We deliver groceries and parcels in housing estates. Many entrances have kerbs, loose steps or a flight of stairs and no ramp, so a courier still walks the last stretch. We need a stair-climbing wheeled delivery robot, and we need the first ones serving real households within months. We expect to change details as we learn, so a change must not write off expensive tooling.

The goods travel in our foam tote, 330 x 250 x 170 mm. Soup and drinks must arrive upright. The customer should get the tote without reaching deep into the machine. The robot shares pavements, doorways and lifts with people, so they must see it and be able to stop it.

| Need | Target or limit |
|---|---|
| Volume | 50 a year |
| Build cost | at most €15,000 each, with tooling spread over the first 50 |
| Payload | 15 kg |
| Single step or kerb | up to 200 mm |
| Flight of stairs, loaded | 180 mm rise, 280 mm going |
| Cargo tilt on stairs | at most 5° |
| Size, door shut | at most 600 mm wide, 950 mm long |
| Mass, empty | at most 65 kg |
| Speed on the flat | at least 5 km/h |
| Work between charges | 4 h |
| Weather | IP44 |
| Tote's base at hand-over | at least 450 mm above ground |
| Marker light | at least 1 m above ground |
| Stopping | a stop button outside; without power it stays where it is, also loaded on stairs |

## Design

## What the stairs ask

Loaded, the robot weighs 60 + 15 = 75 kg, or 736 N. The flight rises at atan(180/280) = 33°, and its nosings are √(180² + 280²) = 333 mm apart.

- Steady climb: 736 x sin 33° x 0.15 m / 4 = 15 N m per wheel.
- Rear wheel on a nosing: if the rear pair carries 70 %, each wheel holds 258 N on a lever of 150 mm, or 39 N m. On the point of tipping the pair carries all: 736/2 x 0.15 = 55 N m.
- Blow: one wheel takes the whole 736 N.

## Climbing within 950 mm

| Choice | Taken | Rejected, and why |
|---|---|---|
| Climbing | four soft airless wheels of 300 | Rigid wheels with a 200 step at two thirds of their radius are 600 across: 1,200 long. Three-wheel clusters at the nosing pitch, with 150 wheels, sweep 534 each: 1,068 long. Tracks scrub the floor along their whole length at each turn and draw more on the battery. |
| Level cargo | whole box hinged near the front axle | Hinged at its rear, the box's front would swing down into the deck. A tote swinging inside needs 170 cos 33° + 330 sin 33° = 322 of height. |
| Hand-over | door folds down into a powered shelf | A drawer needs slides and a drive, and still a door that gets out of its way. |
| Skin | formed and routed sheet | A mould of, say, €40,000 adds €800 to each of 50 robots and is lost at the first change. |

The wheelbase is 550, or 1.65 nosing pitches, so one axle can push from a tread while the other climbs. At 650 it would be 1.95 pitches, and both axles would meet a riser almost together.

On a 200 step the chassis pitches asin(200/550) = 21°. When the rear wheels reach the riser, the step's edge stands about 142 above the wheels' contact line. The low cross bars are at 176.

## A wheel that gives way, but not sideways

Each tyre is one piece of 60 Shore A rubber with an 11 mm rim and 20 swept spokes of 9 mm. Between rim and centre disc there is 139 − 75 = 64 mm to dent into. The robot steers by skidding, which would fold plain rubber spokes sideways. A spring-steel blade of 28 x 0.4 in each spoke bends with it but resists side force.

## Drive torque and step blows

A 200 W motor at 3,000 rpm gives 0.64 N m. A 20:1 reducer and gears of 31 and 45 teeth make 29:1, so the wheel gets 17 N m rated after losses, 40 N m peak, at 103 rpm. That covers the 15 and, only just, the 39 N m, but not the 55. At the full 65 kg, with tail arm and bellows, the 39 becomes 80 x 9.81 x 0.7/2 x 0.15 = 41, just over the peak.

Without power, a spring-applied brake of 2.5 N m on each motor gives 2.5 x 29 = 73 N m at the wheel. At the full 65 kg the worst case is 80 x 9.81/2 x 0.15 = 59; a brake of 0.7 N m would give 20, and the robot would roll off a nosing. At 73 N m the keys bear about 140 MPa in the axle gear, 90 in the hub and 180 in the pinion, and the teeth bend at about 290, all about half of yield or less. The reducer is bought to hold 60 N m, against 2.5 x 20 = 50. The brake is 36 long, which leaves 14 between the left and right encoders. It takes 0.8 A to open, and then the driver halves that.

The spur pair puts the wheel on its own axle, so blows bypass the reducer. The tyre runs 47 outboard of the outer 6004 bearing, and the bearings are 38 apart. One wheel carrying everything loads that bearing with 736 x 85/38 = 1.6 kN; its static rating is about 5 kN. The 20 mm axle sees 736 x 47 / 785 mm³ = 44 MPa there, and about as much at the gear's keyways. A tie plate joins the gear cases of each axle and takes the wheels' moments off the 4 mm side plates.

Gear case, axle, gears and hub are alike at all four corners, which makes batches of 200 a year.

## Keeping the soup upright

The heaviest case for the lift is the open door with the tote out on it. The tote then lies 566 behind the hinge: 15.2 kg x 9.81 x 0.566 = 84 N m. Box and door add an estimated 41, making 125 N m. The 2,500 N ball-screw actuator gives 170 N m on its shortest lever of 68 mm. It uses 59 of its 150 mm stroke for −5 to 39°, and its brake holds the box without power. At 39° the belly passes the nose cover's edge by about 5 mm, because that edge is cut back by 3; uncut, it would pass by less than 3.

The range suits climbing forwards and coming down tail first. The actuator lies in a slot between two sealed bays: battery on the right, control board and converter on the left, a motor driver in each.

## Getting the tote out

Two belts carry the tote 411 mm, over the floor and then the open door. Sleeves in curved wall slots hold the door. Tote and door weigh on it with about 18 N m, which on a radius of 40 is 225 N per sleeve.

## Materials and processes for 50 a year

| Pieces | Material | Process, and what it asks |
|---|---|---|
| Tyres | natural rubber | compression moulding; the blades stand in slit pins |
| Spoke blades | stainless spring steel 301 | laser-cut, rolled |
| Gears | 16MnCr5 | hobbed, case-hardened, bores ground |
| Axles | 42CrMo4 | turned, keyways milled |
| Gear cases, hinge blocks and lugs | 6061-T6 | milled |
| Side, drive and tie plates | 6061-T6 | laser-cut; then fits, threads and edges are machined |
| Cross bars, hinge beam | 6061-T6 | sawn flat bar, drilled in jigs |
| Trays, walls, floor pan, ceiling | 5052-H32 | laser-cut, folded |
| Roof, bezel, belly, tail, nose | ASA | vacuum-formed; drafts and radii |
| Door skin, side panels | ASA | routed from sheet or plate |
| Lidar pedestal | PA12 | powder printing, no tool |

Motors, actuators, drum motors, battery, drivers, computer, lidar, cameras and ultrasonic sensors are bought.

## Power and cables across a moving hinge

A 48 V, 690 Wh pack feeds one driver per side. The stop button has two contacts, which cut the drives' supply and close the brakes. Only 24 V and CAN cross into the box, in one sleeved loop that passes the hinge axis between a clip and a gland. Sealed ducts carry wires across the slot between the bays.

## Building and opening it again

The frame comes first, then four bench-built drives pushed in from the sides, the bays, and the deck covers. The box is hinged on and gets its belts, door and skin. Wheels go on last.

The battery and the fuse hatch come off from below. The box's electronics lie behind the left side panel, and the floor conveyor slides out at the front.

## Check against the brief

The model that follows doesn't have the tail arm, the roof's stop button and the bellows named below yet; all three hold up its release.

| Target | Verdict |
|---|---|
| 50 a year | the processes chosen suit it: one robot and four tyres a week. Whether the first ones can serve within months isn't shown; the makers' lead times have to be asked |
| €15,000 | not costed; formed and laser-cut pieces and four like drives serve it, but pieces, bought units and tools have to be priced before release |
| 15 kg | met by the lift, 125 of 170 N m; belts to be tested |
| 200 step | underbody clears it; grip and climb to be tested |
| 180/280 flight, loaded | missed: the estimate is that it tips backward at about this pitch and manages 150 rises; to be tested. A powered, self-locking tail arm must bear on the steps before it tips, and before a wheel needs over 40 N m; its reach, room and mass have to be worked out |
| Tilt 5° | met by the lift's range: with the rear wheels against a riser and the front ones two steps up, the chassis pitches asin(360/550) = 41°, and the box follows to 39°. That leaves 41 − 39 = 2°, and under 5° with the rear tyres dented 20 mm deeper than the front ones; a range to 35° would miss by about 1°. At 18°/s the lift keeps up while a wheel rises or drops by at most 550 x cos 41° x 0.31 = 130 mm/s, and the control has to hold the climb to that |
| 600 x 950 | met by the model: 524 x 850 with the box level; the folded tail arm has 100 of length left |
| 65 kg | 60 kg estimated, which leaves only 5 for the tail arm and bellows; to be weighed |
| 5 km/h | met: 5.8 |
| 4 h | allows 690/4 = 172 W on average; to be tested |
| IP44 | bays and box have seals, the underbody is open; to be tested |
| Tote's base 450 | met: 519 |
| Light 1 m | met: lamp top at about 1.24 m |
| Stop button | met: on the tail, though low, at 243. A second one is needed on the roof, at about 0.8 m, with its wires in the hinge loop, whose clip and gland for 6 mm have to be checked for them |
| Stays put without power | the brakes hold the wheels, also on a nosing: 73 N m against 59 at worst. Still missed on the 180/280 flight, where the robot is on the point of tipping backward until it has the tail arm |

Other trade-offs:

- A 30 mm dent probably bends the tyre's blades past yield, so the blades must be made thinner and their side stiffness worked out again; then a tyre needs a fatigue test before the mould is ordered.
- The gap between belly and deck closes to 8 mm when the box is level, and to about 4 at −5°, and can pinch a finger. Nothing guards it yet: the lift's current limit is far too high to spare a finger. A bellows from the rim of the box's floor to the deck must keep hands out at every angle, also before and behind the belly; its folds may ask for a narrower belly.
- The brakes can lock the wheels, so a stop from full speed may pitch the robot onto its nose. That has to be tested, loaded and also downhill, before it goes among people; if it tips, the front brakes must close later than the rear ones.
- The last 72 mm of the tote stay inside the doorway, so it is lifted over the stop rod and drawn out. Nobody has to reach in deep for that: 330 − 72 = 258 mm stand outside.

design.py (build123d, millimetres) builds the pieces and their assembly, and ends with product, the parts list, where each made piece names the folder of its shop programs. Part 1 of 5:

FILE: design.py
"""Stair-climbing delivery robot: four soft wheels, a slotted chassis, and a cargo box that an actuator keeps level.

x points to the robot's right, y forward. 
Chassis pieces are drawn from the ground under the chassis, box pieces from the box's lower front edge,
and drive pieces from the axle's centre on the drive plate's inner face, with z outward."""
import math
from contextlib import contextmanager
from functools import cache

from build123d import *


# ---- Axes
WHEEL_R, WHEELBASE = 150, 550
HINGE = (250, 295)  # box hinge: y, z
HINGE_IN_BOX = (-135, -120)
PITCH, PITCH_RANGE = 22, (-5, 39)  # box against chassis
FOOT = (185, 250)  # lift actuator's lower pin
ROD_PIN = (-520, 20)  # its upper pin in the box
DOOR_HINGE, DOOR_OPEN = (-603, 52), 90

# ---- Wheels
TYRE_W, TYRE_Z, TYRE_SPACER = 32, 37, (10, 5.3, 30)
RIM_T, TYRE_HUB_R, TYRE_BORE = 11, 68, 90
SPOKES, SPOKE_T, SPOKE_SWEEP, SPOKE_R, SPOKE_START = 20, 9, 29, 110, 9
BLADE_T, BLADE_W, BLADE_R = 0.4, 28, 200  # a spring-steel strip in each spoke
BLADE_ROOT, BLADE_TIP = (53, -12.5), (145, 28.5)  # radius, angle from the spoke's foot
SHORT_BLADES, BLADE_CUT = (6, 9, 16, 19), 13  # these spokes have a bolt at their root, and a blade that ends so much before it
BLADE_PIN, BLADE_PINS = (3, 4), (3, 92)  # the mould's slit pins: size, depth
ARROW_L, ARROW_W, ARROW_DEPTH = 16, 6, 0.6  # the way the tyre rolls forward
WHEEL_BOLTS, BOLT_R, BOLT_START, STUD_R, STUD_START = 6, 57, 45, 144, 58
DISC_D, DISC_T = 150, 3
CAP_D, CAP_T, CAP_SEAT, CAP_DEPTH = 82, 3, 76.5, 8  # the seat squeezes the greased O-ring by a tenth
CAP_NOTCH = (12, 1.5)  # cutter, height: for a screwdriver
HUB_Z, HUB_FLOOR, HUB_FLANGE, HUB_NOSE = 25, 56, 5, 40
DISC_Z = TYRE_Z + TYRE_SPACER[2]  # the disc squeezes the tyre by 2 and stops on the spacers

# ---- Wheel drives
MODULE, PINION_TEETH, GEAR_TEETH, BACKLASH = 1.5, 31, 45, 0.1
CENTRES = MODULE * (PINION_TEETH + GEAR_TEETH) / 2
REDUCER_RATIO, REDUCER_PILOT, REDUCER_PCD, REDUCER_SHAFT = 20, 40, 52, 14  # face of a 60-size planetary reducer
REDUCER_L, MOTOR_L, BRAKE_L, ENCODER_L, MOTOR_D, LEVER_L = 56, 36, 36, 12, 76, 70
LEAD_R, LEAD_Z = 44, (-77, -86)  # where the motor's power and feedback leads leave it
CASE_R, CASE_TOP, CASE_H, CASE_ROOM, GEAR_ROOM, PINION_ROOM = 42, 96, 42, 26, 37, 32
CASE_SCREWS = [(s * x, y) for s in (1, -1) for x, y in ((35, 36), (34, 86))]
CASE_DOWELS = [(37, 22), (-37, 22)]
AXLE_D, AXLE_COLLAR, AXLE_END = 20, 25, HUB_FLOOR - 1
BEARING_OD, BEARING_W, BEARING_RELIEF, END_FLOAT = 42.02, 12, 36, 0.4  # H7 seat of a 6004: its outer ring slides
STEADY, STEADY_Z, STEADY_RELIEF = (25, 37.02, 7), -1.5, 34  # the pinion's outer bearing, a 6805: bore, H7 seat, width
STEADY_FLOOR = STEADY_Z + STEADY[2] + END_FLOAT
END_WASHER, PINION_WASHER, GEAR_SHIM = (30, 8.5, 4), (18, 5.5, 2), (26, 20.1, 1)
SEAL_ID, SEAL_OD, SEAL_W, SEAL_Z = 25, 40, 7, 15
KEY_W, KEY_DEPTH, KEYWAY_TO = 6, 3.5, 12.8  # DIN 6885 on a shaft of 20
GEAR_KEY, HUB_KEY = (-14, 20), (40, 28)  # middle, length. Two of each: 76 MPa in the gear and 48 in the hub at the peak torque, 139 and 88 at the brake's
HOUSING_SPIGOT, HOUSING_FLANGE, HOUSING_PCD, HOUSING_L, HOUSING_FLANGE_T = 50, 72, 62, 23, 5
DRIVE_PLATE_T, DOWEL_D, DOWEL_L, CASE_THREAD = 8, 4, 12, 14
TIE_T, TIE_W, TIE_PITCH, TIE_Z = 4, 60, 22, 8 - CASE_H  # the plate that joins the two gear cases of an axle
GEAR = dict(teeth=GEAR_TEETH, span=(-17, -3), hub_d=34, hub_z=GEAR_SHIM[2] - CASE_ROOM, bore=AXLE_D, key_w=KEY_W, key_to=KEYWAY_TO, keys=2)
PINION = dict(teeth=PINION_TEETH, span=(-18, -2), hub_d=26, hub_z=8 - CASE_H, bore=REDUCER_SHAFT, key_w=5, key_to=9.3, recess=(20, 5), journal=True)
PINION_SEAT = PINION["span"][1] - PINION["recess"][1]
REDUCER_END = CASE_H + PINION_SEAT - 0.5
REAR_LEAN, FRONT_LEAN = -15, 70  # of the line from axle to motor, from upright

# ---- Black drive plates: corners and screws from the axle
REAR_PLATE = [(84, 26), (84, 109), (52, 139), (-34, 139)]
REAR_PLATE_SCREWS = [(-23, 127), (30, 127), (60, 108), (72, 40)]
FRONT_PLATE = [(58, 24), (58, 46), (-26, 86), (-92, 86), (-112, 70), (-124, 26), (-104, -10)]
FRONT_PLATE_SCREWS = [(-111, 37), (-94, 72), (-30, 74), (46, 38)]

# ---- Frame
FRAME_X, SIDE_T, SIDE_Z, SIDE_WAIST = 189, 4, (174, 303), (-150, 100, 282)
SIDE_ARCH = 194  # between the low bars the lower edge clears a step of 200
INNER_X = FRAME_X - SIDE_T
BAR_W, BAR_T, BAR_PITCH = 25, 12, 13
LOW_BARS, LOW_BAR_Z = (-174, 124), 182
BEAM_W, BEAM_T, BEAM_Z, BEAM_PITCH = 40, 20, 250, 24
BEAM_DOWEL, BEAM_DOWEL_PITCH = (6, 20), 28  # they carry the box's moment into the side plates
DOWEL_SEAT, DOWEL_SLOT_L = BEAM_DOWEL[0] + 0.02, 7  # the front dowel locates a side plate; the rear one lies in a slot that points at it
BLOCK_X, BLOCK_T, BLOCK_R, HINGE_FLOAT = 141, 20, 15, 1.5  # the right block locates the box; the left bearing floats on its pin, so far each way
HINGE_PIN_D, LUG_T, LUG_R, LUG_X = 12, 16, 23, 140
LUG_SEAT = 31.98  # N7 seat of a 6002
BACKING, BACKING_PITCH = (20, 112, 4), 42
LUG_SCREWS, LUG_SIDE_SCREW = [-14 + k * BACKING_PITCH for k in (-1, 0, 1)], (23, 96)
LIFT_PIN_D, LIFT_EYE_W, FORK_W, FORK_H, FORK_PITCH = 10, 20, 52, 24, 36
HINGE_PIN, FLOATING_PIN = (dict(d=HINGE_PIN_D, play=0.02, head=20, journal=(15, length), grip=length + BLOCK_T + 1.1, groove=8, clip=1.1) for length in (9.1, 9 + 2 * HINGE_FLOAT))
LIFT_PIN = dict(d=LIFT_PIN_D, play=0.04, head=15, grip=FORK_W + 0.2, groove=8, clip=1.1)
TRAY_Y, TRAY_L, TRAY_X, TRAY_OUT, TRAY_T, TRAY_H = -25, 322, 36, 182, 1.5, 108
TRAY_Z = LOW_BAR_Z + BAR_T / 2
BAY_Z = TRAY_Z + TRAY_T
TRAY_SCREWS = (95, 160)
LID_H, LID_GASKET_T = TRAY_H + 4, 6  # the foam is squeezed by a third
LID_PLAY, LID_LIP, LID_STANDOFF_D = 1, 11, 7.1
LID_CLEATS, LID_CLEAT_W, LID_CLEAT_REACH, LID_CLEAT_Z = (-76, 76), 28, 14, LID_H - 12
LID_RIVETS = [(s * 7, -11) for s in (1, -1)]  # from the cleat's underside
END_PORTS = [(58, 58), (97, 88)]  # x, height over the tray
SLOT_PORTS = [(-45, 88), (0, 88), (45, 88)]  # y from the tray's middle, height
PORT_D, DUCT = 20, (16, 14, 84)  # a duct joins the two bays across the slot: outside, bore, length
GROMMET_BORES = {"Motor": [(3, 5.5), (-4, 3)], "Lift": [(4, 4.5), (-3.5, 5)], "End": [(0, 4.5)], "Blind": []}  # rise, size
DRIVER, DRIVER_H, DRIVER_HOLES, DRIVER_FLANGE = (120, 54, 24), 33, (132, 36), 5
BATTERY, BATTERY_X, BATTERY_STEP = (100, 250, 92), 113, (24, 42)  # the step at its front end holds the sockets
HATCH, HATCH_AT = (72, 110), (127, 32)  # under the fuses
HATCH_RIM, HATCH_T, HATCH_FOAM, HATCH_GAP = (14, 9), 3, 2, 1.3  # of the battery's flange and the fuse hatch, which close the trays from below
CHASSIS_BOARD, CHASSIS_BOARD_AT = (100, 170), (126, 55)  # place on the tray
CONVERTER, CONVERTER_AT, CONVERTER_PITCH = (64, 74, 32), (126, -98), 78
CONVERTER_SOCKET = (-26, 73)  # Mega-Fit header on the chassis board
BOARD_T, BOARD_EDGE, STANDOFF_H, FUSE_ROOM = 1.6, 5, 10, 20
BRACKET_W, BRACKET_T, BRACKET_REACH, BRACKET_DROP = 30, 4, 45, 18
CLIP_X, CLIP_REACH, CLIP_RISE, TRUNK_D = -97, 11, 4.5, 6

# ---- Chassis covers
SKIN, DRAFT = 3, 1.2  # formed sheet
DECK_Z, DECK_X, DECK_R, DECK_STEP, SKIRT_Z = 315, 199, 12, 4, 172
TAIL_Y, TAIL_SEAM, TAIL_FOOT, TAIL_SLANT = -354, -160, 128, 10
TAIL_SKIRT_Z = 186  # clears a step's edge while the tyre is dented
MID_Y, MID_SKIRT_Z, MID_LIP = (-166, -12), TAIL_SKIRT_Z, 15
FRONT_Y, DECK_END, RAIL_X = (-18, 288), 207, 178
NOSE_Y, NOSE_FOOT = (289, 378), 224
NOSE_RELIEF = 3  # its top edge is cut back so far, for the belly at the box's steepest pitch
SLOT_END, SLOT_X, FRONT_SLOT_X = -242, 28, 35
NOTCH = (54, 64, 181)  # half width above and below, top
TAIL_LIGHT, TAIL_LIGHT_Z = (210, 9), 231
STOP_AT, STOP_HOLE = (-143, 243), 22.5
DECK_SCREW_X = INNER_X - BRACKET_REACH
TAIL_SCREWS, MID_SCREWS, FRONT_SCREWS, NOSE_SCREWS = (-303, -259), (-147, -31), (20, 185), (318,)
FRONT_SIDE_SCREW, NOSE_SIDE_SCREW = (238, 275), (350, 288)
SWITCH_AT, CHARGE_AT = (105, 275), (65, 275)

# ---- Box skin
BOX_X, BOX_H, BOX_R, PANEL_T = 217, 392, 35, 4
BOX_REAR, BEZEL_SEAM, BROW, BROW_R, EAVES = -608, -542, 30, 16, 359
BEZEL_R, BOX_DRAFT = 6, 3
SEAM, TAPE = 2.2, 3  # foam tape in the seams, squeezed by a good quarter
PANEL_HOLE = 5.5  # sets the seams, and lets a side panel grow in the sun
OPENING_X, OPENING_TOP, SILL, SILL_END = 172, 346, 32, 28
DOOR_X, DOOR_Z, DOOR_T, GASKET_T = 178, (42, 353), 9, 2
DOOR_LINES, DOOR_LINE_L, RECESS_W = (121, 198, 275), 232, 212
CAMERA_WINDOW, DOOR_CAMERA_Z, FRONT_CAMERA_Z = (105, 22), 73, 300
BAND_X, BAND_Z, BAND_T = (181, 213), (48, 356, 388), 8
LINE_W, LINE_TOP, LINE_KNEE, LINE_END, LINE_R, LINE_DEPTH = 10, -462, (-438, 193), -18, 30, 2
DOOR_POCKET, RECESS_DEPTH, LINE_PROUD = 5, 2, 1.5
BAND_LEAD, LINE_LEAD, ROOF_LEAD = (-197, 230), (-255, 193), (-170, LINE_TOP)  # holes for the lights' leads
SIDE_TOP_SCREWS = [(-515, 344), (-272, 344), (-32, 344)]
SIDE_LOW_SCREWS = [(-526, 22), (-46, 22)]
END_SCREW_X = 104
SONAR_X, SONAR_Z, SONAR_PITCH, SONAR_D = 172, 21, 30, 11
BELLY_X, BELLY_SHOULDER, BELLY_TAIL_X, TUNNEL_X = 165, -175, 52, 32
BELLY_FLANGE = [(182, -52), (182, -180), (66, -460)]
BELLY = [(-444, 0), (-440, -22), (-140, -102), (-122, -102), (-119, -70), (-70, 0)]
BELLY_SCREWS = [(s * x, y) for s in (1, -1) for x, y in ((72, -415), (161, -207), (174, -90))]
BELLY_SIDE_SCREW = (HINGE_IN_BOX[0] + LUG_SIDE_SCREW[0], HINGE_IN_BOX[1] + LUG_SIDE_SCREW[1])
LIDAR_Y, LIDAR_D, PEDESTAL_D, PEDESTAL_H, LIDAR_WELL, LIDAR_PITCH = -290, 85, 160, 66, 14, 46
PEDESTAL_SCREWS = [(s * 68, t * 14) for s in (1, -1) for t in (1, -1)]
MAST_AT, MAST_D, MAST_LEAN, MAST_UP, MAST_L, MAST_BEND_R = (-165, -124), 10, 5, 52, 270, 60
MAST_FOOT_H, MAST_COLLAR, MAST_SOCKET, MAST_WIRE = 70, 4, 12, 3
MAST_WASHER, MAST_SEAT, BOOT_T, BOOT_NECK, BOOT_STRETCH = (24, 12, 1), 0.8, 1.6, 10, 1.06  # a rubber washer under the foot and a boot over the spring

# ---- Box frame, belts and door gear
PAN_T, PAN_H, WALL_X, WALL_T, WALL_Y = 2, 31, 145, 2, (-548, -10)
CEILING_Z, CEILING_T = 357, 1.5
SKIN_GAP, PAN_END_X = 0.6, 135  # the pan's corners reach to so near the skin, beside its end flanges
JAMB_T, JAMB_FLANGE, JAMB_SCREWS, ROD_SLOT = 1.5, (142, 270), [(-535, 157), (-535, 255)], (116.5, 33, 15)  # the slot's height, length and width
JAMB_PORTS = [(180, 24), (182, 105), (192, 230)]  # the first is in both jambs
BOWS, BOW_FOOT, BOW_X, BOW_W = (-496, LIDAR_Y, MAST_AT[1]), 36, 162, 48
WALL_RIVETS, CEILING_RIVETS = (-520, -425, -330, -40), (-400, -205, -40)
ROD_BLOCK_Y, ROD_BLOCK_H, ROD_BLOCK_SCREWS = (-541, -446), 38, [(s * 19, y) for s in (1, -1) for y in (-534, -478)]
ROD_BEAM_Y, ROD_BEAM_Z = -487, PAN_T + ROD_BLOCK_H + BAR_T / 2  # over the place where the rod's line meets the floor, so it isn't twisted
ROLLER_D, ROLLER_L, BELT_W, BELT_T, BED_T, BED_H = 32, 268, 260, 1.2, 1.5, 24
CROWN, CROWN_L, TAKE_UP = 0.3, 60, 9  # the idler's tapers centre the belt; slid back by the take-up, a roller leaves it slack
FLOOR_RAIL_T, RAIL_PLAY = 4, 0.2
BED_X = WALL_X - FLOOR_RAIL_T - RAIL_PLAY
FLOOR_ROLLERS, FLOOR_ROLLER_Z = (-528, -48), 88  # drum, idler
DOOR_ROLLERS, DOOR_ROLLER_Y = (318, 32), -568  # drum, idler
FLOOR_BED_SCREWS, CASSETTE_SCREWS, DOOR_BED_SCREWS = (-430, -146), (-470, -288, -106), (135, 205, 275)
STOP_ROD_D, STOP_ROD_END, FLOOR_STOP, DOOR_STOP = 12, (8, 2.4), (-119, 118), (-528, 321)  # a rod across each end of the tote's way
LOCK_AT, LOCK, LOCK_SCREWS, LOCK_SOCKET = (-528, 290), (30, 28, 38), [(28, -10), (28, 10)], (20, 24)
BOLT_D, BOLT_REACH, BOLT_STROKE = 8, 7.5, 6
DRUM_PITCH, BED_GAP, DOOR_RAIL_T = 18, 26, 2.5
CLEAT_Z, CLEAT_L, CLEAT_T, CLEAT_PITCH, CLEAT_RISE = 200, 170, 2, 140, 14
DOOR_POST, WALL_POST, POST_TILT, DOOR_ACTUATOR_X = (-566, 104), (-335, 156), -15, 163
DOOR_PIN_D, DOOR_PIN_L, DOOR_BUSH_D = 6, 5, 8
DOOR_EYE_W, STOP_D, STOP_L, POST_STUD = 10, 9, 5, 14
DOOR_BACK = BOX_REAR - GASKET_T - DOOR_POCKET  # inner face of the door's skin
CAMERA, CAMERA_PITCH = (124, 29, 22), 60
DOOR_PORT = (-601, 78)
WALL_PORTS = [(-345, 36), (-452, 36), (-305, 36), (-45, 300), (-45, 145)]  # the first is in both walls
BOX_BOARD, BOX_BOARD_AT = (150, 100), (-365, 225)
COMPUTER, COMPUTER_AT, COMPUTER_HOLES = (120, 100, 42), (-170, 215), (134, 70)
CEILING_PORTS = [(-194, y) for y in (LINE_TOP, LIDAR_Y, MAST_AT[1], -222)]
ANTENNA, ANTENNA_AT = (58, 15), (-90, -207)  # the ceiling is its ground plane, and the roof lets the waves through
TOTE_SENSOR, TOTE_SENSOR_AT = (30, 13, 14), (-70, 140)
TIE_MOUNT, TIE_RISE = (19, 4.5), 7
TOTE = (250, 330, 170)
TOTE_Y = FLOOR_STOP[0] - (STOP_ROD_D + TOTE[1]) / 2
TOTE_TRAVEL = FLOOR_STOP[0] - DOOR_HINGE[0] + DOOR_STOP[1] - DOOR_HINGE[1] - STOP_ROD_D - TOTE[1]  # onto the open door, the shelf that it is lifted from
BELT_TURN = round(math.degrees(TOTE_TRAVEL / (ROLLER_D / 2 + BELT_T / 2)))

# ---- Bought units: where their leads and sockets are
LIFT_BODY, LIFT_MOTOR = 265, (46, 185)  # from the foot pin to the tube's end; the motor's offset and end
DRIVER_SOCKET_H, DRIVER_MOTOR_Y, DRIVER_SENSOR_Y, DRIVER_POWER, DRIVER_SIGNAL = 15, 17, -2, 22, -24
BATTERY_POWER, BATTERY_SERVICE, CONVERTER_LEADS, DOOR_SOCKET = -8, 34, 32, (14, 30)
COMPUTER_SOCKET_H, SMA_PITCH = 18, 20
COMPUTER_SOCKETS = {"power": (38, -1, (16.2, 8.9, 7.2)), "rear": (0, -1, (12.5, 5.2, 12.2)), "front": (-38, 1, (12.5, 5.2, 12.2)), "lidar": (38, 1, (11.9, 6.8, 13.2))}
STOP_DEPTH, NOSE_UNIT_DEPTH, SONAR_T = 24, 26, 10

THREAD = {3: 0.5, 4: 0.7, 5: 0.8, 6: 1, 8: 1.25}
CLEAR = {3: 3.4, 4: 4.5, 5: 5.5, 6: 6.6, 8: 9}
CLINCH_HOLE = {4: 5.4, 6: 8.75}
COUNTERSINK = 9.2  # ISO 10642, M4
RIVET_HOLE, STANDOFF_HOLE = 4.1, 4.2
CORD, GROOVE_W, GROOVE_DEPTH, LARGE_RING, SMALL_RING = 2.5, 3.4, 2, 72, 27  # O-rings, squeezed by a fifth
SIDES = (1, -1)

# ---- Frames
BOX = Pos(0, *HINGE) * Rot(-PITCH, 0, 0) * Pos(0, -HINGE_IN_BOX[0], -HINGE_IN_BOX[1])
LIFT = (BOX * Pos(0, *ROD_PIN)).position - Vector(0, *FOOT)
DOOR_STRUT = Vector(0, *DOOR_POST) - Vector(0, *WALL_POST)


# ---- Modelling aids
def tan(degrees):
    return math.tan(math.radians(degrees))


def polar(r, degrees, about=(0, 0)):
    return about[0] + r * math.cos(math.radians(degrees)), about[1] + r * math.sin(math.radians(degrees))


def ring_of(r, count, start=0, about=(0, 0)):
    return [polar(r, start + 360 * k / count, about) for k in range(count)]


def corners(w, h, about=(0, 0)):
    return [(about[0] + s * w / 2, about[1] + t * h / 2) for s in SIDES for t in SIDES]


def board_holes(size, about=(0, 0)):
    """One at each corner and one in the middle of each long edge."""
    w, h = size[0] - 2 * BOARD_EDGE, size[1] - 2 * BOARD_EDGE
    return corners(w, h, about) + [(about[0] + s * w / 2 * (w < h), about[1] + s * h / 2 * (h < w)) for s in SIDES]


def side(x):
    """Sketch plane with y and z as its axes; it faces +x."""
    return Plane.YZ.offset(x)


def end(y):
    """Sketch plane with x and z as its axes; it faces -y."""
    return Plane.XZ.offset(-y)


def level(z):
    return Plane.XY.offset(z)


def outline(*points):
    """A face through corners (u, v) or (u, v, radius)."""
    if sum(a[0] * b[1] - a[1] * b[0] for a, b in zip(points, points[1:] + points[:1])) < 0:
        points = points[::-1]
    with BuildSketch(mode=Mode.PRIVATE) as face:
        Polygon(*[p[:2] for p in points], align=None)
        for u, v, radius in (p for p in points if len(p) == 3 and p[2]):
            fillet(face.vertices().sort_by_distance((u, v, 0))[0], radius)
    return face.sketch


def window(u0, u1, v0, v1, radius=0):
    return outline((u0, v0, radius), (u1, v0, radius), (u1, v1, radius), (u0, v1, radius))


def mirrored(*half):
    """A face that is symmetric about u = 0, from the corners of its right half."""
    return outline(*half, *[(-p[0], *p[1:]) for p in reversed(half)])


def pad(plane, face, amount, mode=Mode.ADD):
    extrude(plane * face, amount=amount, dir=plane.z_dir, mode=mode)


def cut(plane, face, amount):
    pad(plane, face, amount, Mode.SUBTRACT)


def discs(points, d):
    with BuildSketch(mode=Mode.PRIVATE) as face:
        with Locations(*points):
            Circle(d / 2)
    return face.sketch


def slots(points, length, width, angle=0):
    with BuildSketch(mode=Mode.PRIVATE) as face:
        with Locations(*points):
            SlotOverall(length, width, rotation=angle)
    return face.sketch


def holes(plane, points, d, depth):
    cut(plane, discs(points, d), -depth)


def turned(*profile, at=Location(), mode=Mode.ADD):
    """Revolves corners (radius, z) about z."""
    revolve(at * (Plane.XZ * outline(*profile)), Axis(at), mode=mode)


def tapped(plane, points, d, depth):
    """Blind threads, with the core drilled two pitches deeper."""
    core, floor = round(d - THREAD[d] + 0.01, 1) / 2, depth + 2 * THREAD[d]
    for p in points:
        turned((0, 0), (d / 2, 0), (d / 2, -depth), (core, -depth), (core, -floor), (0, -floor - 0.6 * core), at=plane.location * Pos(*p), mode=Mode.SUBTRACT)


def countersunk(plane, points, depth):
    """Holes for flush screws of M4."""
    r, head = CLEAR[4] / 2, COUNTERSINK / 2
    for p in points:
        turned((0, 0), (head, 0), (r, r - head), (r, -depth), (0, -depth), at=plane.location * Pos(*p), mode=Mode.SUBTRACT)


def flange(a, b, out, up, t, height, radius=None, corner=3, wing=0):
    """Bends a leg up from the sheet's edge a to b, which lies on the outer face; height is measured from that face. Wings close a box's corners."""
    a, b, r = Vector(a), Vector(b), radius or t
    plane = Plane(a, x_dir=out, z_dir=Vector(out).cross(Vector(up)))
    with BuildSketch(mode=Mode.PRIVATE) as bend:
        with Locations((0, r + t)):
            Circle(r + t)
            Circle(r, mode=Mode.SUBTRACT)
        Rectangle(r + t, r + t, align=Align.MIN, mode=Mode.INTERSECT)
    extrude(plane * bend.sketch, amount=(b - a).length, dir=b - a)
    leg = Plane(a + Vector(out) * r, x_dir=up, z_dir=out)
    far = (b - a).dot(leg.y_dir)
    first, last = -math.copysign(wing, far), far + math.copysign(wing, far)
    pad(leg, outline((r + t, 0), *[(r + t + 1, first)] * (wing > 0), (height, first, corner), (height, last, corner), *[(r + t + 1, last)] * (wing > 0), (r + t, far)), t)


def block(x0, x1, y0, y1, z0, z1, radius=0, mode=Mode.ADD):
    pad(level(z0), window(x0, x1, y0, y1, radius), z1 - z0, mode)


def tube(outer, inner, z0, z1, mode=Mode.ADD):
    turned((inner / 2, z0), (outer / 2, z0), (outer / 2, z1), (inner / 2, z1), mode=mode)


X, Y, Z = Vector(1, 0, 0), Vector(0, 1, 0), Vector(0, 0, 1)


# ---- Wheels
def blade_line(less=0):
    """From the tip to the root. It is flatter than the spoke, so that it twists less."""
    with BuildLine(mode=Mode.PRIVATE):
        arc = RadiusArc(polar(*BLADE_TIP), polar(*BLADE_ROOT), BLADE_R).edge()
    return arc.trim(0, 1 - less / arc.length)


def blade_face(less=0):
    arc = blade_line(less)
    centre, ends = arc.arc_center, [arc @ 0, arc @ 1]
    with BuildSketch(mode=Mode.PRIVATE) as face:
        with Locations(centre):
            Circle(BLADE_R + BLADE_T / 2)
            Circle(BLADE_R - BLADE_T / 2, mode=Mode.SUBTRACT)
        add(outline(*[(p.X, p.Y) for p in (centre, *[2 * e - centre for e in ends])]), mode=Mode.INTERSECT)
    return face.sketch


def blade_plane():
    """On the blade's outer face at the tip, as it lies before rolling: x along it, z toward its centre."""
    arc = blade_line()
    inward = (arc.arc_center - arc @ 0).normalized()
    return Plane(arc @ 0 - inward * BLADE_T / 2, x_dir=arc % 0, z_dir=inward)


def spoke_blade(less):
    with BuildPart() as blade:
        pad(level(-BLADE_W / 2), blade_face(less), BLADE_W)
    return blade.part


def make_spoke_blade():
    return spoke_blade(0)


def make_short_blade():
    return spoke_blade(BLADE_CUT)


def blade_places(short):
    return [Pos(0, 0, TYRE_W / 2) * Rot(0, 0, SPOKE_START + 360 * k / SPOKES) for k in range(SPOKES) if (k in SHORT_BLADES) == short]


def tyre_blades():
    return [place * blade for short, blade in ((False, make_spoke_blade()), (True, make_short_blade())) for place in blade_places(short)]


def make_tyre():
    """60 Shore A, with the spokes trailing the hub. The blades bend with the spokes round a step's edge, and are stiff across the wheel, for skid turns."""
    with BuildSketch() as spoke:
        with BuildLine():
            middle = RadiusArc(polar(TYRE_HUB_R - 4, 0), polar(WHEEL_R - 8, SPOKE_SWEEP), -SPOKE_R)
        SlotArc(middle, SPOKE_T)
    arc, blades, r, half = blade_line(), tyre_blades(), WHEEL_R - RIM_T / 2 - 1, ARROW_L / 2
    pins = [tuple((place * Pos(arc @ (d / arc.length))).position)[:2] for place in blade_places(False) + blade_places(True) for d in BLADE_PINS]
    arrow = outline((half, r), (0, r + ARROW_W / 2), (0, r + 1), (-half, r + 1), (-half, r - 1), (0, r - 1), (0, r - ARROW_W / 2))
    with BuildPart() as tyre:
        with BuildSketch():
            Circle(WHEEL_R)
            Circle(WHEEL_R - RIM_T, mode=Mode.SUBTRACT)
            Circle(TYRE_HUB_R)
            with PolarLocations(0, SPOKES, SPOKE_START):
                add(spoke.sketch)
            Circle(TYRE_BORE / 2 - 0.5, mode=Mode.SUBTRACT)  # stretched onto the hub
        extrude(amount=TYRE_W)
        fillet(tyre.edges().filter_by(GeomType.CIRCLE).filter_by(lambda e: e.radius > WHEEL_R - 1), 2)
        holes(level(TYRE_W), ring_of(BOLT_R, WHEEL_BOLTS, BOLT_START), TYRE_SPACER[0] - 0.3, TYRE_W)
        holes(level(TYRE_W), ring_of(STUD_R, WHEEL_BOLTS, STUD_START), 4.2, TYRE_W)
        for s, z in zip(SIDES, (0, TYRE_W)):
            cut(level(z), discs(pins, BLADE_PIN[0]), s * BLADE_PIN[1])
            cut(level(z), Rot(0, 0, -8) * arrow, s * ARROW_DEPTH)
        add(blades, mode=Mode.SUBTRACT)
    return tyre.part


def make_hub():
    back = TYRE_Z - HUB_FLANGE
    with BuildPart() as hub:
        turned((AXLE_D / 2 + 0.5, HUB_Z), (HUB_NOSE / 2 - 1, HUB_Z), (HUB_NOSE / 2, HUB_Z + 1), (HUB_NOSE / 2, back, 0.4), (DISC_D / 2 - 0.5, back), (DISC_D / 2, back + 0.5),
               (DISC_D / 2, TYRE_Z - 1), (DISC_D / 2 - 1, TYRE_Z), (TYRE_BORE / 2, TYRE_Z, 0.4), (TYRE_BORE / 2, DISC_Z - 1), (TYRE_BORE / 2 - 1, DISC_Z),
               (CAP_SEAT / 2 + 0.7, DISC_Z), (CAP_SEAT / 2, DISC_Z - 2.6), (CAP_SEAT / 2, HUB_FLOOR, 0.4), (AXLE_D / 2 + 0.5, HUB_FLOOR), (AXLE_D / 2, HUB_FLOOR - 0.5), (AXLE_D / 2, HUB_Z + 0.5))
        block(-KEYWAY_TO, KEYWAY_TO, -KEY_W / 2, KEY_W / 2, HUB_Z, HUB_FLOOR, mode=Mode.SUBTRACT)
        holes(level(TYRE_Z), ring_of(BOLT_R, WHEEL_BOLTS, BOLT_START), CLEAR[5], HUB_FLANGE)
    return hub.part


def make_centre_disc():
    with BuildPart() as disc:
        tube(DISC_D, CAP_SEAT + 1, 0, DISC_T)
        holes(level(DISC_T), ring_of(BOLT_R, WHEEL_BOLTS, BOLT_START), CLEAR[5], DISC_T)
    return disc.part


def cap_notches():
    return ring_of((CAP_SEAT + CAP_NOTCH[0]) / 2, 2)


def make_hub_cap():
    seat, foot = CAP_SEAT / 2 - 0.2, -DISC_T - CAP_DEPTH
    with BuildPart() as cap:
        turned((0, CAP_T), (CAP_D / 2 - 1.5, CAP_T), (CAP_D / 2, CAP_T - 1.5), (CAP_D / 2, 0), (seat, 0, 0.4), (seat, foot + 1), (seat - 0.5, foot), (seat - 4, foot), (seat - 4, 0, 0.4), (0, 0))
        tube(CAP_D, LARGE_RING, foot + 2, foot + 2 + GROOVE_W, Mode.SUBTRACT)  # its O-ring holds it, hot or cold
        cut(level(0), discs(cap_notches(), CAP_NOTCH[0]), CAP_NOTCH[1])
    return cap.part


# ---- Chassis covers
def tail_face():
    """The slanted rear face, with x across and y up along it from the deck."""
    return Plane((0, TAIL_Y, DECK_Z), x_dir=X, z_dir=(0, -1, -tan(TAIL_SLANT)))


def down_tail(z):
    return (z - DECK_Z) / math.cos(math.radians(TAIL_SLANT))


def cap_body(seam, tip, foot, slant, wall=0, more=0):
    """Solid end of the chassis, from the seam to its tip; wall shrinks it and more lengthens its two open sides."""
    way = math.copysign(1, seam - tip)
    back, low, top = seam + way * more, foot - more, DECK_Z - wall
    nose = lambda z: tip + way * (wall / math.cos(math.radians(slant)) + (DECK_Z - z) * tan(slant))
    half = lambda y: DECK_X - wall - way * (seam - y) * tan(DRAFT)
    with BuildPart(mode=Mode.PRIVATE) as cap:
        pad(side(-DECK_X - 5), outline((back, top), (nose(top), top), (nose(low), low), (back, low)), 2 * DECK_X + 10)
        pad(level(low), mirrored((half(back), back), (half(tip), tip)), DECK_Z - low, Mode.INTERSECT)
        fillet([e for e in cap.edges() if abs(e.center().Y - back) > 1 and e.center().Z > low + 1], DECK_R - wall)
    return cap.part


def cap_shell(seam, tip, foot, slant):
    """Its formed skin, trimmed square to the tool's pull."""
    way = math.copysign(1, seam - tip)
    with BuildPart(mode=Mode.PRIVATE) as shell:
        add(cap_body(seam, tip, foot, slant, 0, 8))
        add(cap_body(seam, tip, foot, slant, SKIN, 10), mode=Mode.SUBTRACT)
        split(bisect_by=Plane((0, seam, DECK_Z), z_dir=(0, -way, tan(DRAFT))))
        split(bisect_by=Plane((0, tip + way * (DECK_Z - foot) * tan(slant), foot), z_dir=(0, way * tan(DRAFT), 1)))
    return shell.part


def tail_flank(s):
    return Plane((s * (DECK_X - TAIL_SEAM * tan(DRAFT)), 0, 0), x_dir=(s * tan(DRAFT), 1, 0), z_dir=(1, -s * tan(DRAFT), 0))


def rear_arch():
    y, z = -WHEELBASE / 2, WHEEL_R
    (front, _), (_, shoulder), (knee, top), (back, _) = REAR_PLATE
    return outline((TAIL_SEAM + 10, 100), (TAIL_SEAM + 10, TAIL_SKIRT_Z), (y + front + 3, TAIL_SKIRT_Z, 5), (y + front + 3, z + shoulder + 1, 5), (y + knee + 1, z + top + 2, 5),
                   (y + back - 2, z + top + 2, 5), (y - CASE_R - 3, z - 3, 30), (y - CASE_R + 8, 100))


def tail_notch():
    return mirrored((NOTCH[1] + 2, TAIL_FOOT - 10), (NOTCH[0], NOTCH[2], 8))


def tail_slot():
    return mirrored((SLOT_X, SLOT_END, 4), (SLOT_X, TAIL_SEAM + 10))


def tail_light_slot():
    return slots([(0, TAIL_LIGHT_Z + 0.3)], TAIL_LIGHT[0] + 1.2, TAIL_LIGHT[1] + 1.2)


def make_tail_cover():
    with BuildPart() as cover:
        add(cap_shell(TAIL_SEAM, TAIL_Y, TAIL_FOOT, TAIL_SLANT))
        cut(level(DECK_Z), tail_slot(), -SKIN)
        cut(end(TAIL_Y), tail_notch(), -60)
        for s in SIDES:
            cut(tail_flank(s).offset(s), rear_arch(), -s * 2 * DECK_R)
        cut(end(TAIL_Y), tail_light_slot(), -30)
        holes(tail_face(), [(STOP_AT[0], down_tail(STOP_AT[1]))], STOP_HOLE, SKIN + 1)
        holes(level(DECK_Z), [(s * DECK_SCREW_X, y) for s in SIDES for y in TAIL_SCREWS], 5, SKIN)
    return cover.part


def make_nose_cover():
    with BuildPart() as cover:
        add(cap_shell(*NOSE_Y, NOSE_FOOT, 0))
        cut(level(DECK_Z), window(-RAIL_X, RAIL_X, NOSE_Y[0] - 4, NOSE_Y[0] + NOSE_RELIEF, 3), -SKIN)
        holes(level(DECK_Z), [(s * DECK_SCREW_X, y) for s in SIDES for y in NOSE_SCREWS], 5, SKIN)
        holes(side(DECK_X), [NOSE_SIDE_SCREW], 5, 2 * DECK_X)
        holes(end(NOSE_Y[1] - SKIN), [SWITCH_AT, CHARGE_AT], 16.5, SKIN)
    return cover.part


def make_middle_cover():
    top, x = DECK_Z - DECK_STEP, DECK_X - DECK_STEP - DECK_R
    lip = SLOT_X + 2 * SKIN
    with BuildPart() as cover:
        block(lip, x, *MID_Y, top - SKIN, top)
        flange((x, MID_Y[0], top), (x, MID_Y[1], top), X, -Z, SKIN, top - MID_SKIRT_Z, DECK_R - SKIN)
        flange((lip, MID_Y[0], top), (lip, MID_Y[1], top), -X, -Z, SKIN, MID_LIP)
        holes(level(top), [(DECK_SCREW_X, y) for y in MID_SCREWS], 5, SKIN)
    return cover.part


def make_front_cover_right():
    x, y, z = DECK_X - DECK_R, WHEELBASE / 2, WHEEL_R
    with BuildPart() as cover:
        pad(level(DECK_Z), outline((FRONT_SLOT_X, FRONT_Y[0]), (x, FRONT_Y[0]), (x, FRONT_Y[1]), (RAIL_X, FRONT_Y[1]), (RAIL_X, DECK_END, 3), (FRONT_SLOT_X, DECK_END, 3)), -SKIN)
        flange((x, FRONT_Y[0], DECK_Z), (x, FRONT_Y[1], DECK_Z), X, -Z, SKIN, DECK_Z - SKIRT_Z, DECK_R - SKIN)
        with BuildSketch(side(DECK_X)):
            with Locations((y, z)):
                add(drive_plate_face(FRONT_PLATE))
            offset(amount=2)
        extrude(amount=-SKIN, mode=Mode.SUBTRACT)
        holes(level(DECK_Z), [(DECK_SCREW_X, y) for y in FRONT_SCREWS], 5, SKIN)
        holes(side(DECK_X), [FRONT_SIDE_SCREW], 5, SKIN)
    return cover.part


def other_hand(part):
    with BuildPart() as twin:
        add(part)
        mirror(about=Plane.YZ, mode=Mode.REPLACE)
    return twin.part


def make_front_cover_left():
    return other_hand(make_front_cover_right())


# ---- Box skin
def box_section(inset, low):
    return mirrored((BOX_X - inset, low), (BOX_X - inset, BOX_H - inset, BOX_R - inset))


def roof_section(wall, low):
    """Its sides leave the edge radius at the forming draft."""
    r, top = BOX_R - wall, BOX_H - wall
    eave = polar(r, BOX_DRAFT, (BOX_X - BOX_R, BOX_H - BOX_R))
    flank = lambda z: eave[0] + (eave[1] - z) * tan(BOX_DRAFT)
    return mirrored((flank(low), low), (flank(top), top, r))


def roof_body(wall=0, more=0):
    low = EAVES - more
    with BuildPart(mode=Mode.PRIVATE) as roof:
        pad(end(BROW + 10), roof_section(wall, low), BROW + 10 - BEZEL_SEAM + more)
        split(bisect_by=Plane((0, BROW - wall, EAVES), z_dir=(0, -1, -tan(BOX_DRAFT))))
        fillet([e for e in roof.edges() if e.center().Y > 0 and e.center().Z > low + 0.5], BROW_R - wall)
    return roof.part


def roof_holes():
    """Places and diameters."""
    return [([(0, LIDAR_Y)], 24), ([(x, LIDAR_Y + y) for x, y in PEDESTAL_SCREWS], 5), ([MAST_AT], 12.5), ([ROOF_LEAD], 7)]


def make_roof():
    with BuildPart() as roof:
        add(roof_body(0, 5))
        add(roof_body(SKIN, 8), mode=Mode.SUBTRACT)
        split(bisect_by=level(EAVES))
        split(bisect_by=end(BEZEL_SEAM + SEAM), keep=Keep.BOTTOM)
        for points, d in roof_holes():
            holes(level(BOX_H), points, d, SKIN)
    return roof.part


def bezel_body(wall=0, more=0):
    with BuildPart(mode=Mode.PRIVATE) as bezel:
        pad(end(BEZEL_SEAM + more), box_section(wall, -more), BEZEL_SEAM + more - BOX_REAR - wall)
        draft(bezel.faces().sort_by(Axis.Z)[-1], end(BEZEL_SEAM), DRAFT)
        fillet([e for e in bezel.edges().group_by(Axis.Y)[0] if e.center().Z > 0], BEZEL_R - wall)
    return bezel.part


def door_opening():
    step = DOOR_HINGE[1] + 4
    return mirrored((DOOR_X + 2.5, SILL, 3.5), (DOOR_X + 2.5, step, 3.5), (OPENING_X, step), (OPENING_X, OPENING_TOP, 6))


def sonar_holes():
    return [(s * SONAR_X + t * SONAR_PITCH / 2, SONAR_Z) for s in SIDES for t in SIDES]


def make_bezel():
    with BuildPart() as bezel:
        add(bezel_body(0, 5))
        add(bezel_body(SKIN, 8), mode=Mode.SUBTRACT)
        split(bisect_by=level(0))
        split(bisect_by=end(BEZEL_SEAM))
        cut(end(BOX_REAR), door_opening(), -SKIN)
        holes(end(BOX_REAR), sonar_holes(), SONAR_D + 0.5, SKIN)
        holes(end(BOX_REAR), [(s * END_SCREW_X, SIDE_LOW_SCREWS[0][1]) for s in SIDES], 5, SKIN)
        holes(end(BOX_REAR), [BAND_LEAD], 7, SKIN)
    return bezel.part


def band_face(inset=0):
    (inner, outer), (foot, under, top) = BAND_X, BAND_Z
    return mirrored((inner + inset, under + inset, 9 + inset), (inner + inset, foot + inset, max(12 - inset, 4)), (outer - inset, foot + inset, max(12 - inset, 4)), (outer - inset, top - inset, BOX_R - inset))


def make_light_band():
    with BuildPart() as band:
        pad(level(0), band_face(), BAND_T)
        fillet(band.edges().group_by(Axis.Z)[-1], 5)
        cut(level(0), band_face(9), 3)  # channel for the LED strip
    return band.part


def door_face(inset=0):
    return window(-DOOR_X + inset, DOOR_X - inset, DOOR_Z[0] + inset, DOOR_Z[1] - inset, max(8 - inset, 6.5))


def door_recesses():
    half, (low, high) = RECESS_W / 2, DOOR_Z
    return [mirrored((half + 12, high + 8), (half - 3, high - 20, 7)), mirrored((half + 10, low - 8), (half - 3, low + 15, 7))]


def make_door_skin():
    with BuildPart() as door:
        pad(level(0), door_face(), DOOR_T)
        fillet(door.edges().group_by(Axis.Z)[-1], 3)
        cut(level(0), door_face(3), DOOR_POCKET)
        for recess in door_recesses():
            cut(level(DOOR_T), recess, -RECESS_DEPTH)
        cut(level(DOOR_T), slots([(0, z) for z in DOOR_LINES], DOOR_LINE_L, 3), -1)
        cut(level(0), slots([(0, DOOR_CAMERA_Z)], *CAMERA_WINDOW), DOOR_T)
    return door.part


def light_line(width, top=EAVES - SEAM):
    """The side's light line, from the eaves down and forward."""
    with BuildSketch(mode=Mode.PRIVATE) as line:
        with BuildLine() as path:
            FilletPolyline((LINE_TOP - 2, EAVES + 14), LINE_KNEE, (LINE_END - LINE_W / 2, LINE_KNEE[1]), radius=LINE_R)
        SlotArc(path.wire(), width)
        add(window(BEZEL_SEAM, 0, 0, top), mode=Mode.INTERSECT)
    return line.sketch


def make_side_panel_right():
    with BuildPart() as panel:
        pad(side(BOX_X), outline((BEZEL_SEAM + SEAM, 0), (0, 0, 4), (0, EAVES - SEAM), (BEZEL_SEAM + SEAM, EAVES - SEAM)), -PANEL_T)
        cut(side(BOX_X), light_line(LINE_W + 0.4), -LINE_DEPTH)
        holes(side(BOX_X), SIDE_TOP_SCREWS + SIDE_LOW_SCREWS, PANEL_HOLE, PANEL_T)
        holes(side(BOX_X), [LINE_LEAD], 7, PANEL_T)
    return panel.part


def make_side_panel_left():
    return other_hand(make_side_panel_right())


def front_panel_screws():
    return [(s * END_SCREW_X, row[0][1]) for row in (SIDE_LOW_SCREWS, SIDE_TOP_SCREWS) for s in SIDES]


def front_face(gap):
    """The opening between the side panels and under the roof, less a gap."""
    low, high = BOX_X - PANEL_T - gap, BOX_X - SKIN - gap
    with BuildSketch(mode=Mode.PRIVATE) as face:
        add(mirrored((high, 0), (high, BOX_H - SKIN - gap, BOX_R - SKIN - gap)))
        add(mirrored((low, 0), (low, EAVES), (BOX_X, EAVES + 6), (BOX_X, BOX_H)), mode=Mode.INTERSECT)
    return face.sketch


def make_front_panel():
    with BuildPart() as panel:
        pad(end(0), front_face(SEAM), PANEL_T)
        cut(end(0), slots([(0, FRONT_CAMERA_Z)], *CAMERA_WINDOW), PANEL_T)
        holes(end(-PANEL_T), sonar_holes(), SONAR_D + 0.5, PANEL_T)
        holes(end(-PANEL_T), front_panel_screws(), 5, PANEL_T)
    return panel.part


def belly_body(wall=0):
    """The wedge under the box, carried on 20 above the floor."""
    (rear, _), *keel, (front, _) = BELLY
    with BuildPart(mode=Mode.PRIVATE) as belly:
        with BuildSketch(side(0)):
            add(outline((rear - 3, 20), *[(*p, r) for p, r in zip(keel, (10, 40, 9, 12))], (front + 14, 20)))
            if wall:
                offset(amount=-wall)
        extrude(amount=BELLY_X + 5, both=True)
        for s in SIDES:
            for inward in (-s * X, Vector(s * (keel[0][0] - BELLY_SHOULDER), BELLY_X - BELLY_TAIL_X).normalized()):
                split(bisect_by=Plane((s * BELLY_X, BELLY_SHOULDER, 0), z_dir=inward + Z * tan(BOX_DRAFT)).offset(wall))
        fillet([e for e in belly.edges() if abs(e.center().Y - BELLY_SHOULDER) < 3 and abs(e.center().X) > TUNNEL_X], 40 - wall)
        fillet([e for e in belly.edges() if abs(e.center().X) > TUNNEL_X and e.center().Z < 12 and (abs(e.center().Y - BELLY_SHOULDER) > 12 or e.length < 30)], 6 - wall)
    return belly.part


def belly_openings():
    """The actuator's tunnel, and the gap for the hinge lugs and the cable."""
    y = HINGE_IN_BOX[0]
    return [mirrored((TUNNEL_X, BELLY_FLANGE[-1][1] - 10), (TUNNEL_X, y - 34, 10)),
            mirrored((LUG_X - LUG_T - 4, y - 14, 4), (LUG_X - LUG_T - 4, y - 42, 7), (LUG_X + 4, y - 42, 7), (LUG_X + 4, y + 28, 7))]


def belly_flange():
    return mirrored(*[(*p, 6) for p in BELLY_FLANGE])


def make_belly():
    with BuildPart() as belly:
        add(belly_body())
        pad(level(0), belly_flange(), -SKIN)
        add(belly_body(SKIN), mode=Mode.SUBTRACT)
        split(bisect_by=level(0), keep=Keep.BOTTOM)
        for opening in belly_openings():
            cut(level(0), opening, -110)
        holes(level(0), BELLY_SCREWS, 5, SKIN)
        holes(side(BELLY_X + 5), [BELLY_SIDE_SCREW], 5, 2 * BELLY_X + 10)
    return belly.part


def make_pedestal():
    r, well, floor = PEDESTAL_D / 2, LIDAR_D / 2 + 0.5, PEDESTAL_H - LIDAR_WELL
    with BuildPart() as pedestal:
        turned((r, 0), (r, PEDESTAL_H, 5), (well, PEDESTAL_H, 1), (well, floor), (12, floor), (12, 0), (19, 0), (19, 4), (14.5, 8), (14.5, floor - 4),
               (well + 2.5, floor - 4), (well + 2.5, PEDESTAL_H - 2.5), (r - 2.5, PEDESTAL_H - 2.5, 2.5), (r - 2.5, 0))
        for ring, z in ((SMALL_RING, 0), (LARGE_RING, floor - GROOVE_DEPTH)):  # the cable's way is sealed at both ends
            tube(ring + CORD + GROOVE_W, ring + CORD - GROOVE_W, z, z + GROOVE_DEPTH, Mode.SUBTRACT)
        for s in SIDES:
            block(s * 60, s * 76, -22, 22, 0, 12, 3)  # pads for the inserts
            block(s * 70, s * (r - 2), -12, 12, 0, 12)
        cut(level(0), discs(PEDESTAL_SCREWS, 5), 10)
        holes(level(floor), corners(LIDAR_PITCH, LIDAR_PITCH), CLEAR[3], 4)
    return pedestal.part


def make_mast_foot():
    top = MAST_COLLAR + MAST_SOCKET
    with BuildPart() as foot:
        turned((3.5, -14), (5, -14), (6, -13), (6, -3), (4.9, -3), (4.9, 0), (12, 0), (12, MAST_COLLAR - 1), (11, MAST_COLLAR),
               (MAST_D / 2, MAST_COLLAR, 0.4), (MAST_D / 2, top - 1), (MAST_D / 2 - 0.6, top), (3.5, top))
    return foot.part


def mast_tip():
    return Pos(0, 0, MAST_UP) * Rot(-MAST_LEAN, 0, 0) * Pos(0, 0, MAST_L)


def make_mast():
    with BuildPart() as mast:
        with BuildLine():
            FilletPolyline((0, 0, 0), (0, 0, MAST_UP), mast_tip().position, radius=MAST_BEND_R)
        with BuildSketch():
            Circle(MAST_D / 2)
            Circle(MAST_D / 2 - 1, mode=Mode.SUBTRACT)
        sweep()
    return mast.part


def make_camera_pane():
    with BuildPart() as pane:
        pad(level(0), slots([(0, 0)], CAMERA_WINDOW[0] - 0.3, CAMERA_WINDOW[1] - 0.3), SKIN)
    return pane.part


def make_door_gasket():
    """Soft EPDM foam, 10 kPa at this squeeze: it asks 6 N m of the door's 12.5."""
    low = DOOR_HINGE[1] + 6
    with BuildPart() as gasket:
        pad(level(0), mirrored((OPENING_X, OPENING_TOP, 6), (OPENING_X, low), (DOOR_X + 2, low), (DOOR_X + 2, DOOR_Z[1] + 2, 9)), GASKET_T + 1)
    return gasket.part


# ---- Wheel drives
def case_face(gap=0):
    """The gear case's outline: the axle at the origin, the motor along +y."""
    r = CASE_R + gap
    with BuildSketch(mode=Mode.PRIVATE) as face:
        Circle(r)
        add(mirrored((r, 0), (r, CASE_TOP + gap, 8 + gap)))
    return face.sketch

def drive_plate_face(corner_list):
    """A plate with cut corners, closed by tangents to the round end of the gear case."""
    touch = lambda p, way: polar(CASE_R, math.degrees(math.atan2(p[1], p[0]) + way * math.acos(CASE_R / math.hypot(*p))))
    with BuildSketch(mode=Mode.PRIVATE) as face:
        add(outline(touch(corner_list[0], -1), *[(*p, 5) for p in corner_list], touch(corner_list[-1], 1)))
        Circle(CASE_R)
    return face.sketch


def drive_plate(corner_list, screws, lean, s):
    """s: 1 for the robot's right, where z = 0 is the inner face; -1 for its left."""
    top = level(DRIVE_PLATE_T)
    leaning, inner = top.rotated((0, 0, lean)), level(0 if s > 0 else DRIVE_PLATE_T).rotated((0, 0, lean))
    seat, relief = STEADY[1] / 2, STEADY_RELIEF / 2
    with BuildPart() as plate:
        pad(level(0), drive_plate_face(corner_list), DRIVE_PLATE_T)
        holes(top, [(0, 0)], HOUSING_SPIGOT, DRIVE_PLATE_T)
        holes(top, screws, CLEAR[6], DRIVE_PLATE_T)
        holes(leaning, CASE_SCREWS, CLEAR[5], DRIVE_PLATE_T)
        holes(leaning, CASE_DOWELS, DOWEL_D + 0.02, DRIVE_PLATE_T)
        holes(leaning, ring_of(HOUSING_PCD / 2, 4), 4, DRIVE_PLATE_T)
        pocket = (0, 0), (seat + 0.5, 0), (seat, 0.5), (seat, STEADY_FLOOR), (relief, STEADY_FLOOR), (relief, STEADY_FLOOR + 0.3), (0, STEADY_FLOOR + 0.3)
        turned(*[(r, s * z) for r, z in pocket], at=inner.location * Pos(0, CENTRES), mode=Mode.SUBTRACT)
    return plate.part


def make_rear_plate_right():
    return drive_plate(REAR_PLATE, REAR_PLATE_SCREWS, REAR_LEAN, 1)


def make_rear_plate_left():
    return drive_plate(REAR_PLATE, REAR_PLATE_SCREWS, REAR_LEAN, -1)


def make_front_plate_right():
    return drive_plate(FRONT_PLATE, FRONT_PLATE_SCREWS, FRONT_LEAN, 1)


def make_front_plate_left():
    return drive_plate(FRONT_PLATE, FRONT_PLATE_SCREWS, FRONT_LEAN, -1)


def reducer_screws():
    return ring_of(REDUCER_PCD / 2, 4, 45, (0, CENTRES))


def gear_room():
    with BuildSketch(mode=Mode.PRIVATE) as room:
        Circle(GEAR_ROOM)
        with Locations((0, CENTRES)):
            Circle(PINION_ROOM)
    return room.sketch


def tie_seat(way):
    """A face of the gear case for the tie plate: a flank (1, -1) or the end (0). Its x runs along the axle."""
    return Plane((way * CASE_R, CENTRES if way else CASE_TOP, TIE_Z), x_dir=Z, z_dir=way * X if way else Y)


def tie_screws(x=0):
    return [(x, k * TIE_PITCH) for k in (-1, 0, 1)]


def make_gear_case():
    """Packed with grease; its faces to plate and reducer take a flange sealant."""
    with BuildPart() as case:
        pad(level(0), case_face(), -CASE_H)
        cut(level(0), gear_room(), -CASE_ROOM)
        holes(level(-CASE_ROOM), [(0, 0)], BEARING_OD, BEARING_W + END_FLOAT)
        holes(level(-CASE_ROOM), [(0, 0)], BEARING_RELIEF, BEARING_W + 1)
        holes(level(0), [(0, CENTRES)], REDUCER_PILOT, CASE_H)
        chamfer([e for e in case.edges().filter_by(GeomType.CIRCLE) if abs(e.radius - BEARING_OD / 2) < 0.01 and e.center().Z > -CASE_ROOM - 1], 0.5)
        holes(level(-CASE_ROOM), reducer_screws(), 9.5, 6)
        holes(level(0), reducer_screws(), CLEAR[5], CASE_H)
        tapped(level(0), CASE_SCREWS, 5, CASE_THREAD)
        for way in (-1, 0, 1):
            tapped(tie_seat(way), tie_screws(), 6, 12)
        for p in CASE_DOWELS:
            turned((0, 0), (DOWEL_D / 2, 0), (DOWEL_D / 2, -8), (DOWEL_D / 2 - 0.1, -8), (DOWEL_D / 2 - 0.1, -9), (0, -10.1), at=Pos(*p), mode=Mode.SUBTRACT)
    return case.part


def make_tie_plate():
    """On edge between a left and a right gear case, it takes the wheels' moments off the side plates."""
    x = FRAME_X + TIE_Z
    with BuildPart() as plate:
        block(-x - 10, x + 10, -TIE_W / 2, TIE_W / 2, 0, TIE_T, 4)
        holes(level(TIE_T), tie_screws(x) + tie_screws(-x), CLEAR[6], TIE_T)
    return plate.part


def make_bearing_housing():
    r, face, top = HOUSING_SPIGOT / 2, DRIVE_PLATE_T, DRIVE_PLATE_T + HOUSING_FLANGE_T
    with BuildPart() as housing:
        turned((BEARING_OD / 2 + 0.5, 0), (r - 0.52, 0), (r - 0.02, 0.5), (r - 0.02, face), (HOUSING_FLANGE / 2, face), (HOUSING_FLANGE / 2, top - 0.5), (HOUSING_FLANGE / 2 - 0.5, top),
               (r, top, 1), (r, HOUSING_L - 1), (r - 1, HOUSING_L), (SEAL_OD / 2 + 0.5, HOUSING_L), (SEAL_OD / 2, HOUSING_L - 1), (SEAL_OD / 2, SEAL_Z), (BEARING_RELIEF / 2, SEAL_Z),
               (BEARING_RELIEF / 2, BEARING_W), (BEARING_OD / 2, BEARING_W), (BEARING_OD / 2, 0.5))
        holes(level(top), ring_of(HOUSING_PCD / 2, 4), CLEAR[4], HOUSING_FLANGE_T)
    return housing.part


def make_axle():
    tight, free, foot = AXLE_D / 2 + 0.005, AXLE_D / 2 - 0.01, -CASE_ROOM - BEARING_W  # k5 under the bearings, g6 under sleeve and hub
    with BuildPart() as axle:
        turned((0, foot), (tight - 0.8, foot), (tight, foot + 0.8), (tight, -3), (AXLE_COLLAR / 2, -3), (AXLE_COLLAR / 2, 0), (tight, 0), (tight, BEARING_W - 0.5), (free, BEARING_W),
               (free, AXLE_END - 0.8), (free - 0.8, AXLE_END), (0, AXLE_END))
        for middle, length in (GEAR_KEY, HUB_KEY):
            for s in SIDES:
                cut(side(s * (AXLE_D / 2 - KEY_DEPTH)), slots([(0, middle)], length, KEY_W, 90), s * 5)
        tapped(level(AXLE_END), [(0, 0)], 8, 18)
    return axle.part


def make_seal_sleeve():
    r, bore, length = SEAL_ID / 2, AXLE_D / 2 + 0.01, HUB_Z - BEARING_W
    with BuildPart() as sleeve:
        turned((bore + 0.2, 0), (r - 0.9, 0), (r, 2.5), (r, length), (bore, length), (bore, 0.2))  # its cone of 20 degrees opens the seal's lips
    return sleeve.part


def make_end_washer():
    outer, bore, t = END_WASHER
    with BuildPart() as washer:
        turned((bore / 2, 0), (outer / 2, 0), (outer / 2, t - 1), (outer / 2 - 1, t), (bore / 2, t))
    return washer.part


def gear_face(teeth):
    """Involute teeth of 20 degrees; one stands on +x."""
    pitch = MODULE * teeth / 2
    base, root, tip = pitch * math.cos(math.radians(20)), pitch - 1.25 * MODULE, pitch + MODULE
    involute = lambda r: math.tan(a := math.acos(min(base / r, 1))) - a
    half = lambda r: math.degrees((math.pi * MODULE / 2 - BACKLASH) / (2 * pitch) + involute(pitch) - involute(r))
    start = max(base, root + 0.3 * MODULE)
    radii = (start, (start + tip) / 2, tip)
    with BuildSketch(mode=Mode.PRIVATE) as face:
        with BuildLine():
            edges = []
            for k in range(teeth):
                a, after = 360 * k / teeth, 360 * (k + 1) / teeth
                foot = half(start) + math.degrees(0.15 * MODULE / root)
                for s in SIDES:
                    edges.append(Edge.make_line(polar(root, a + s * foot), polar(start, a + s * half(start))))
                    edges.append(Edge.make_three_point_arc(*[polar(r, a + s * half(r)) for r in radii]))
                edges.append(Edge.make_three_point_arc(polar(tip, a - half(tip)), polar(tip, a), polar(tip, a + half(tip))))
                edges.append(Edge.make_line(polar(root, a + foot), polar(root, after - foot)))
            add(edges)
        make_face()
    return face.sketch


def spur_gear(teeth, span, hub_d, hub_z, bore, key_w, key_to, keys=1, recess=(0, 0), journal=False):
    seat, top, r = span[1] - recess[1], STEADY_Z + STEADY[2], STEADY[0] / 2 + 0.005
    with BuildPart() as gear:
        pad(level(span[0]), gear_face(teeth), span[1] - span[0])
        turned((0, hub_z), (hub_d / 2, hub_z), (hub_d / 2, span[0], 1), (hub_d / 2 + 2, span[0]), (hub_d / 2 + 2, span[1]), (0, span[1]))
        if journal:
            turned((0, span[1]), (r + 1.5, span[1]), (r + 1.5, STEADY_Z), (r, STEADY_Z), (r, top - 0.5), (r - 0.5, top), (0, top))
            holes(level(top), [(0, 0)], recess[0], top - seat)  # for the end screw and its washer
        turned((0, hub_z), (bore / 2 + 0.5, hub_z), (bore / 2, hub_z + 0.5), (bore / 2, seat - 0.5), (bore / 2 + 0.5, seat), (0, seat), mode=Mode.SUBTRACT)
        for s in SIDES[:keys]:
            block(0, s * key_to, -key_w / 2, key_w / 2, hub_z, span[1], mode=Mode.SUBTRACT)
    return gear.part


def make_axle_gear():
    return spur_gear(**GEAR)


def make_pinion():
    return spur_gear(**PINION)


# ---- Chassis frame
def drive_places():
    """Axle's y, the case's lean, and the plate's screws."""
    return [(-WHEELBASE / 2, REAR_LEAN, REAR_PLATE_SCREWS), (WHEELBASE / 2, FRONT_LEAN, FRONT_PLATE_SCREWS)]


def deck_brackets():
    """Each bracket's y and top."""
    return [(y, DECK_Z - SKIN) for y in TAIL_SCREWS + FRONT_SCREWS[1:] + NOSE_SCREWS]
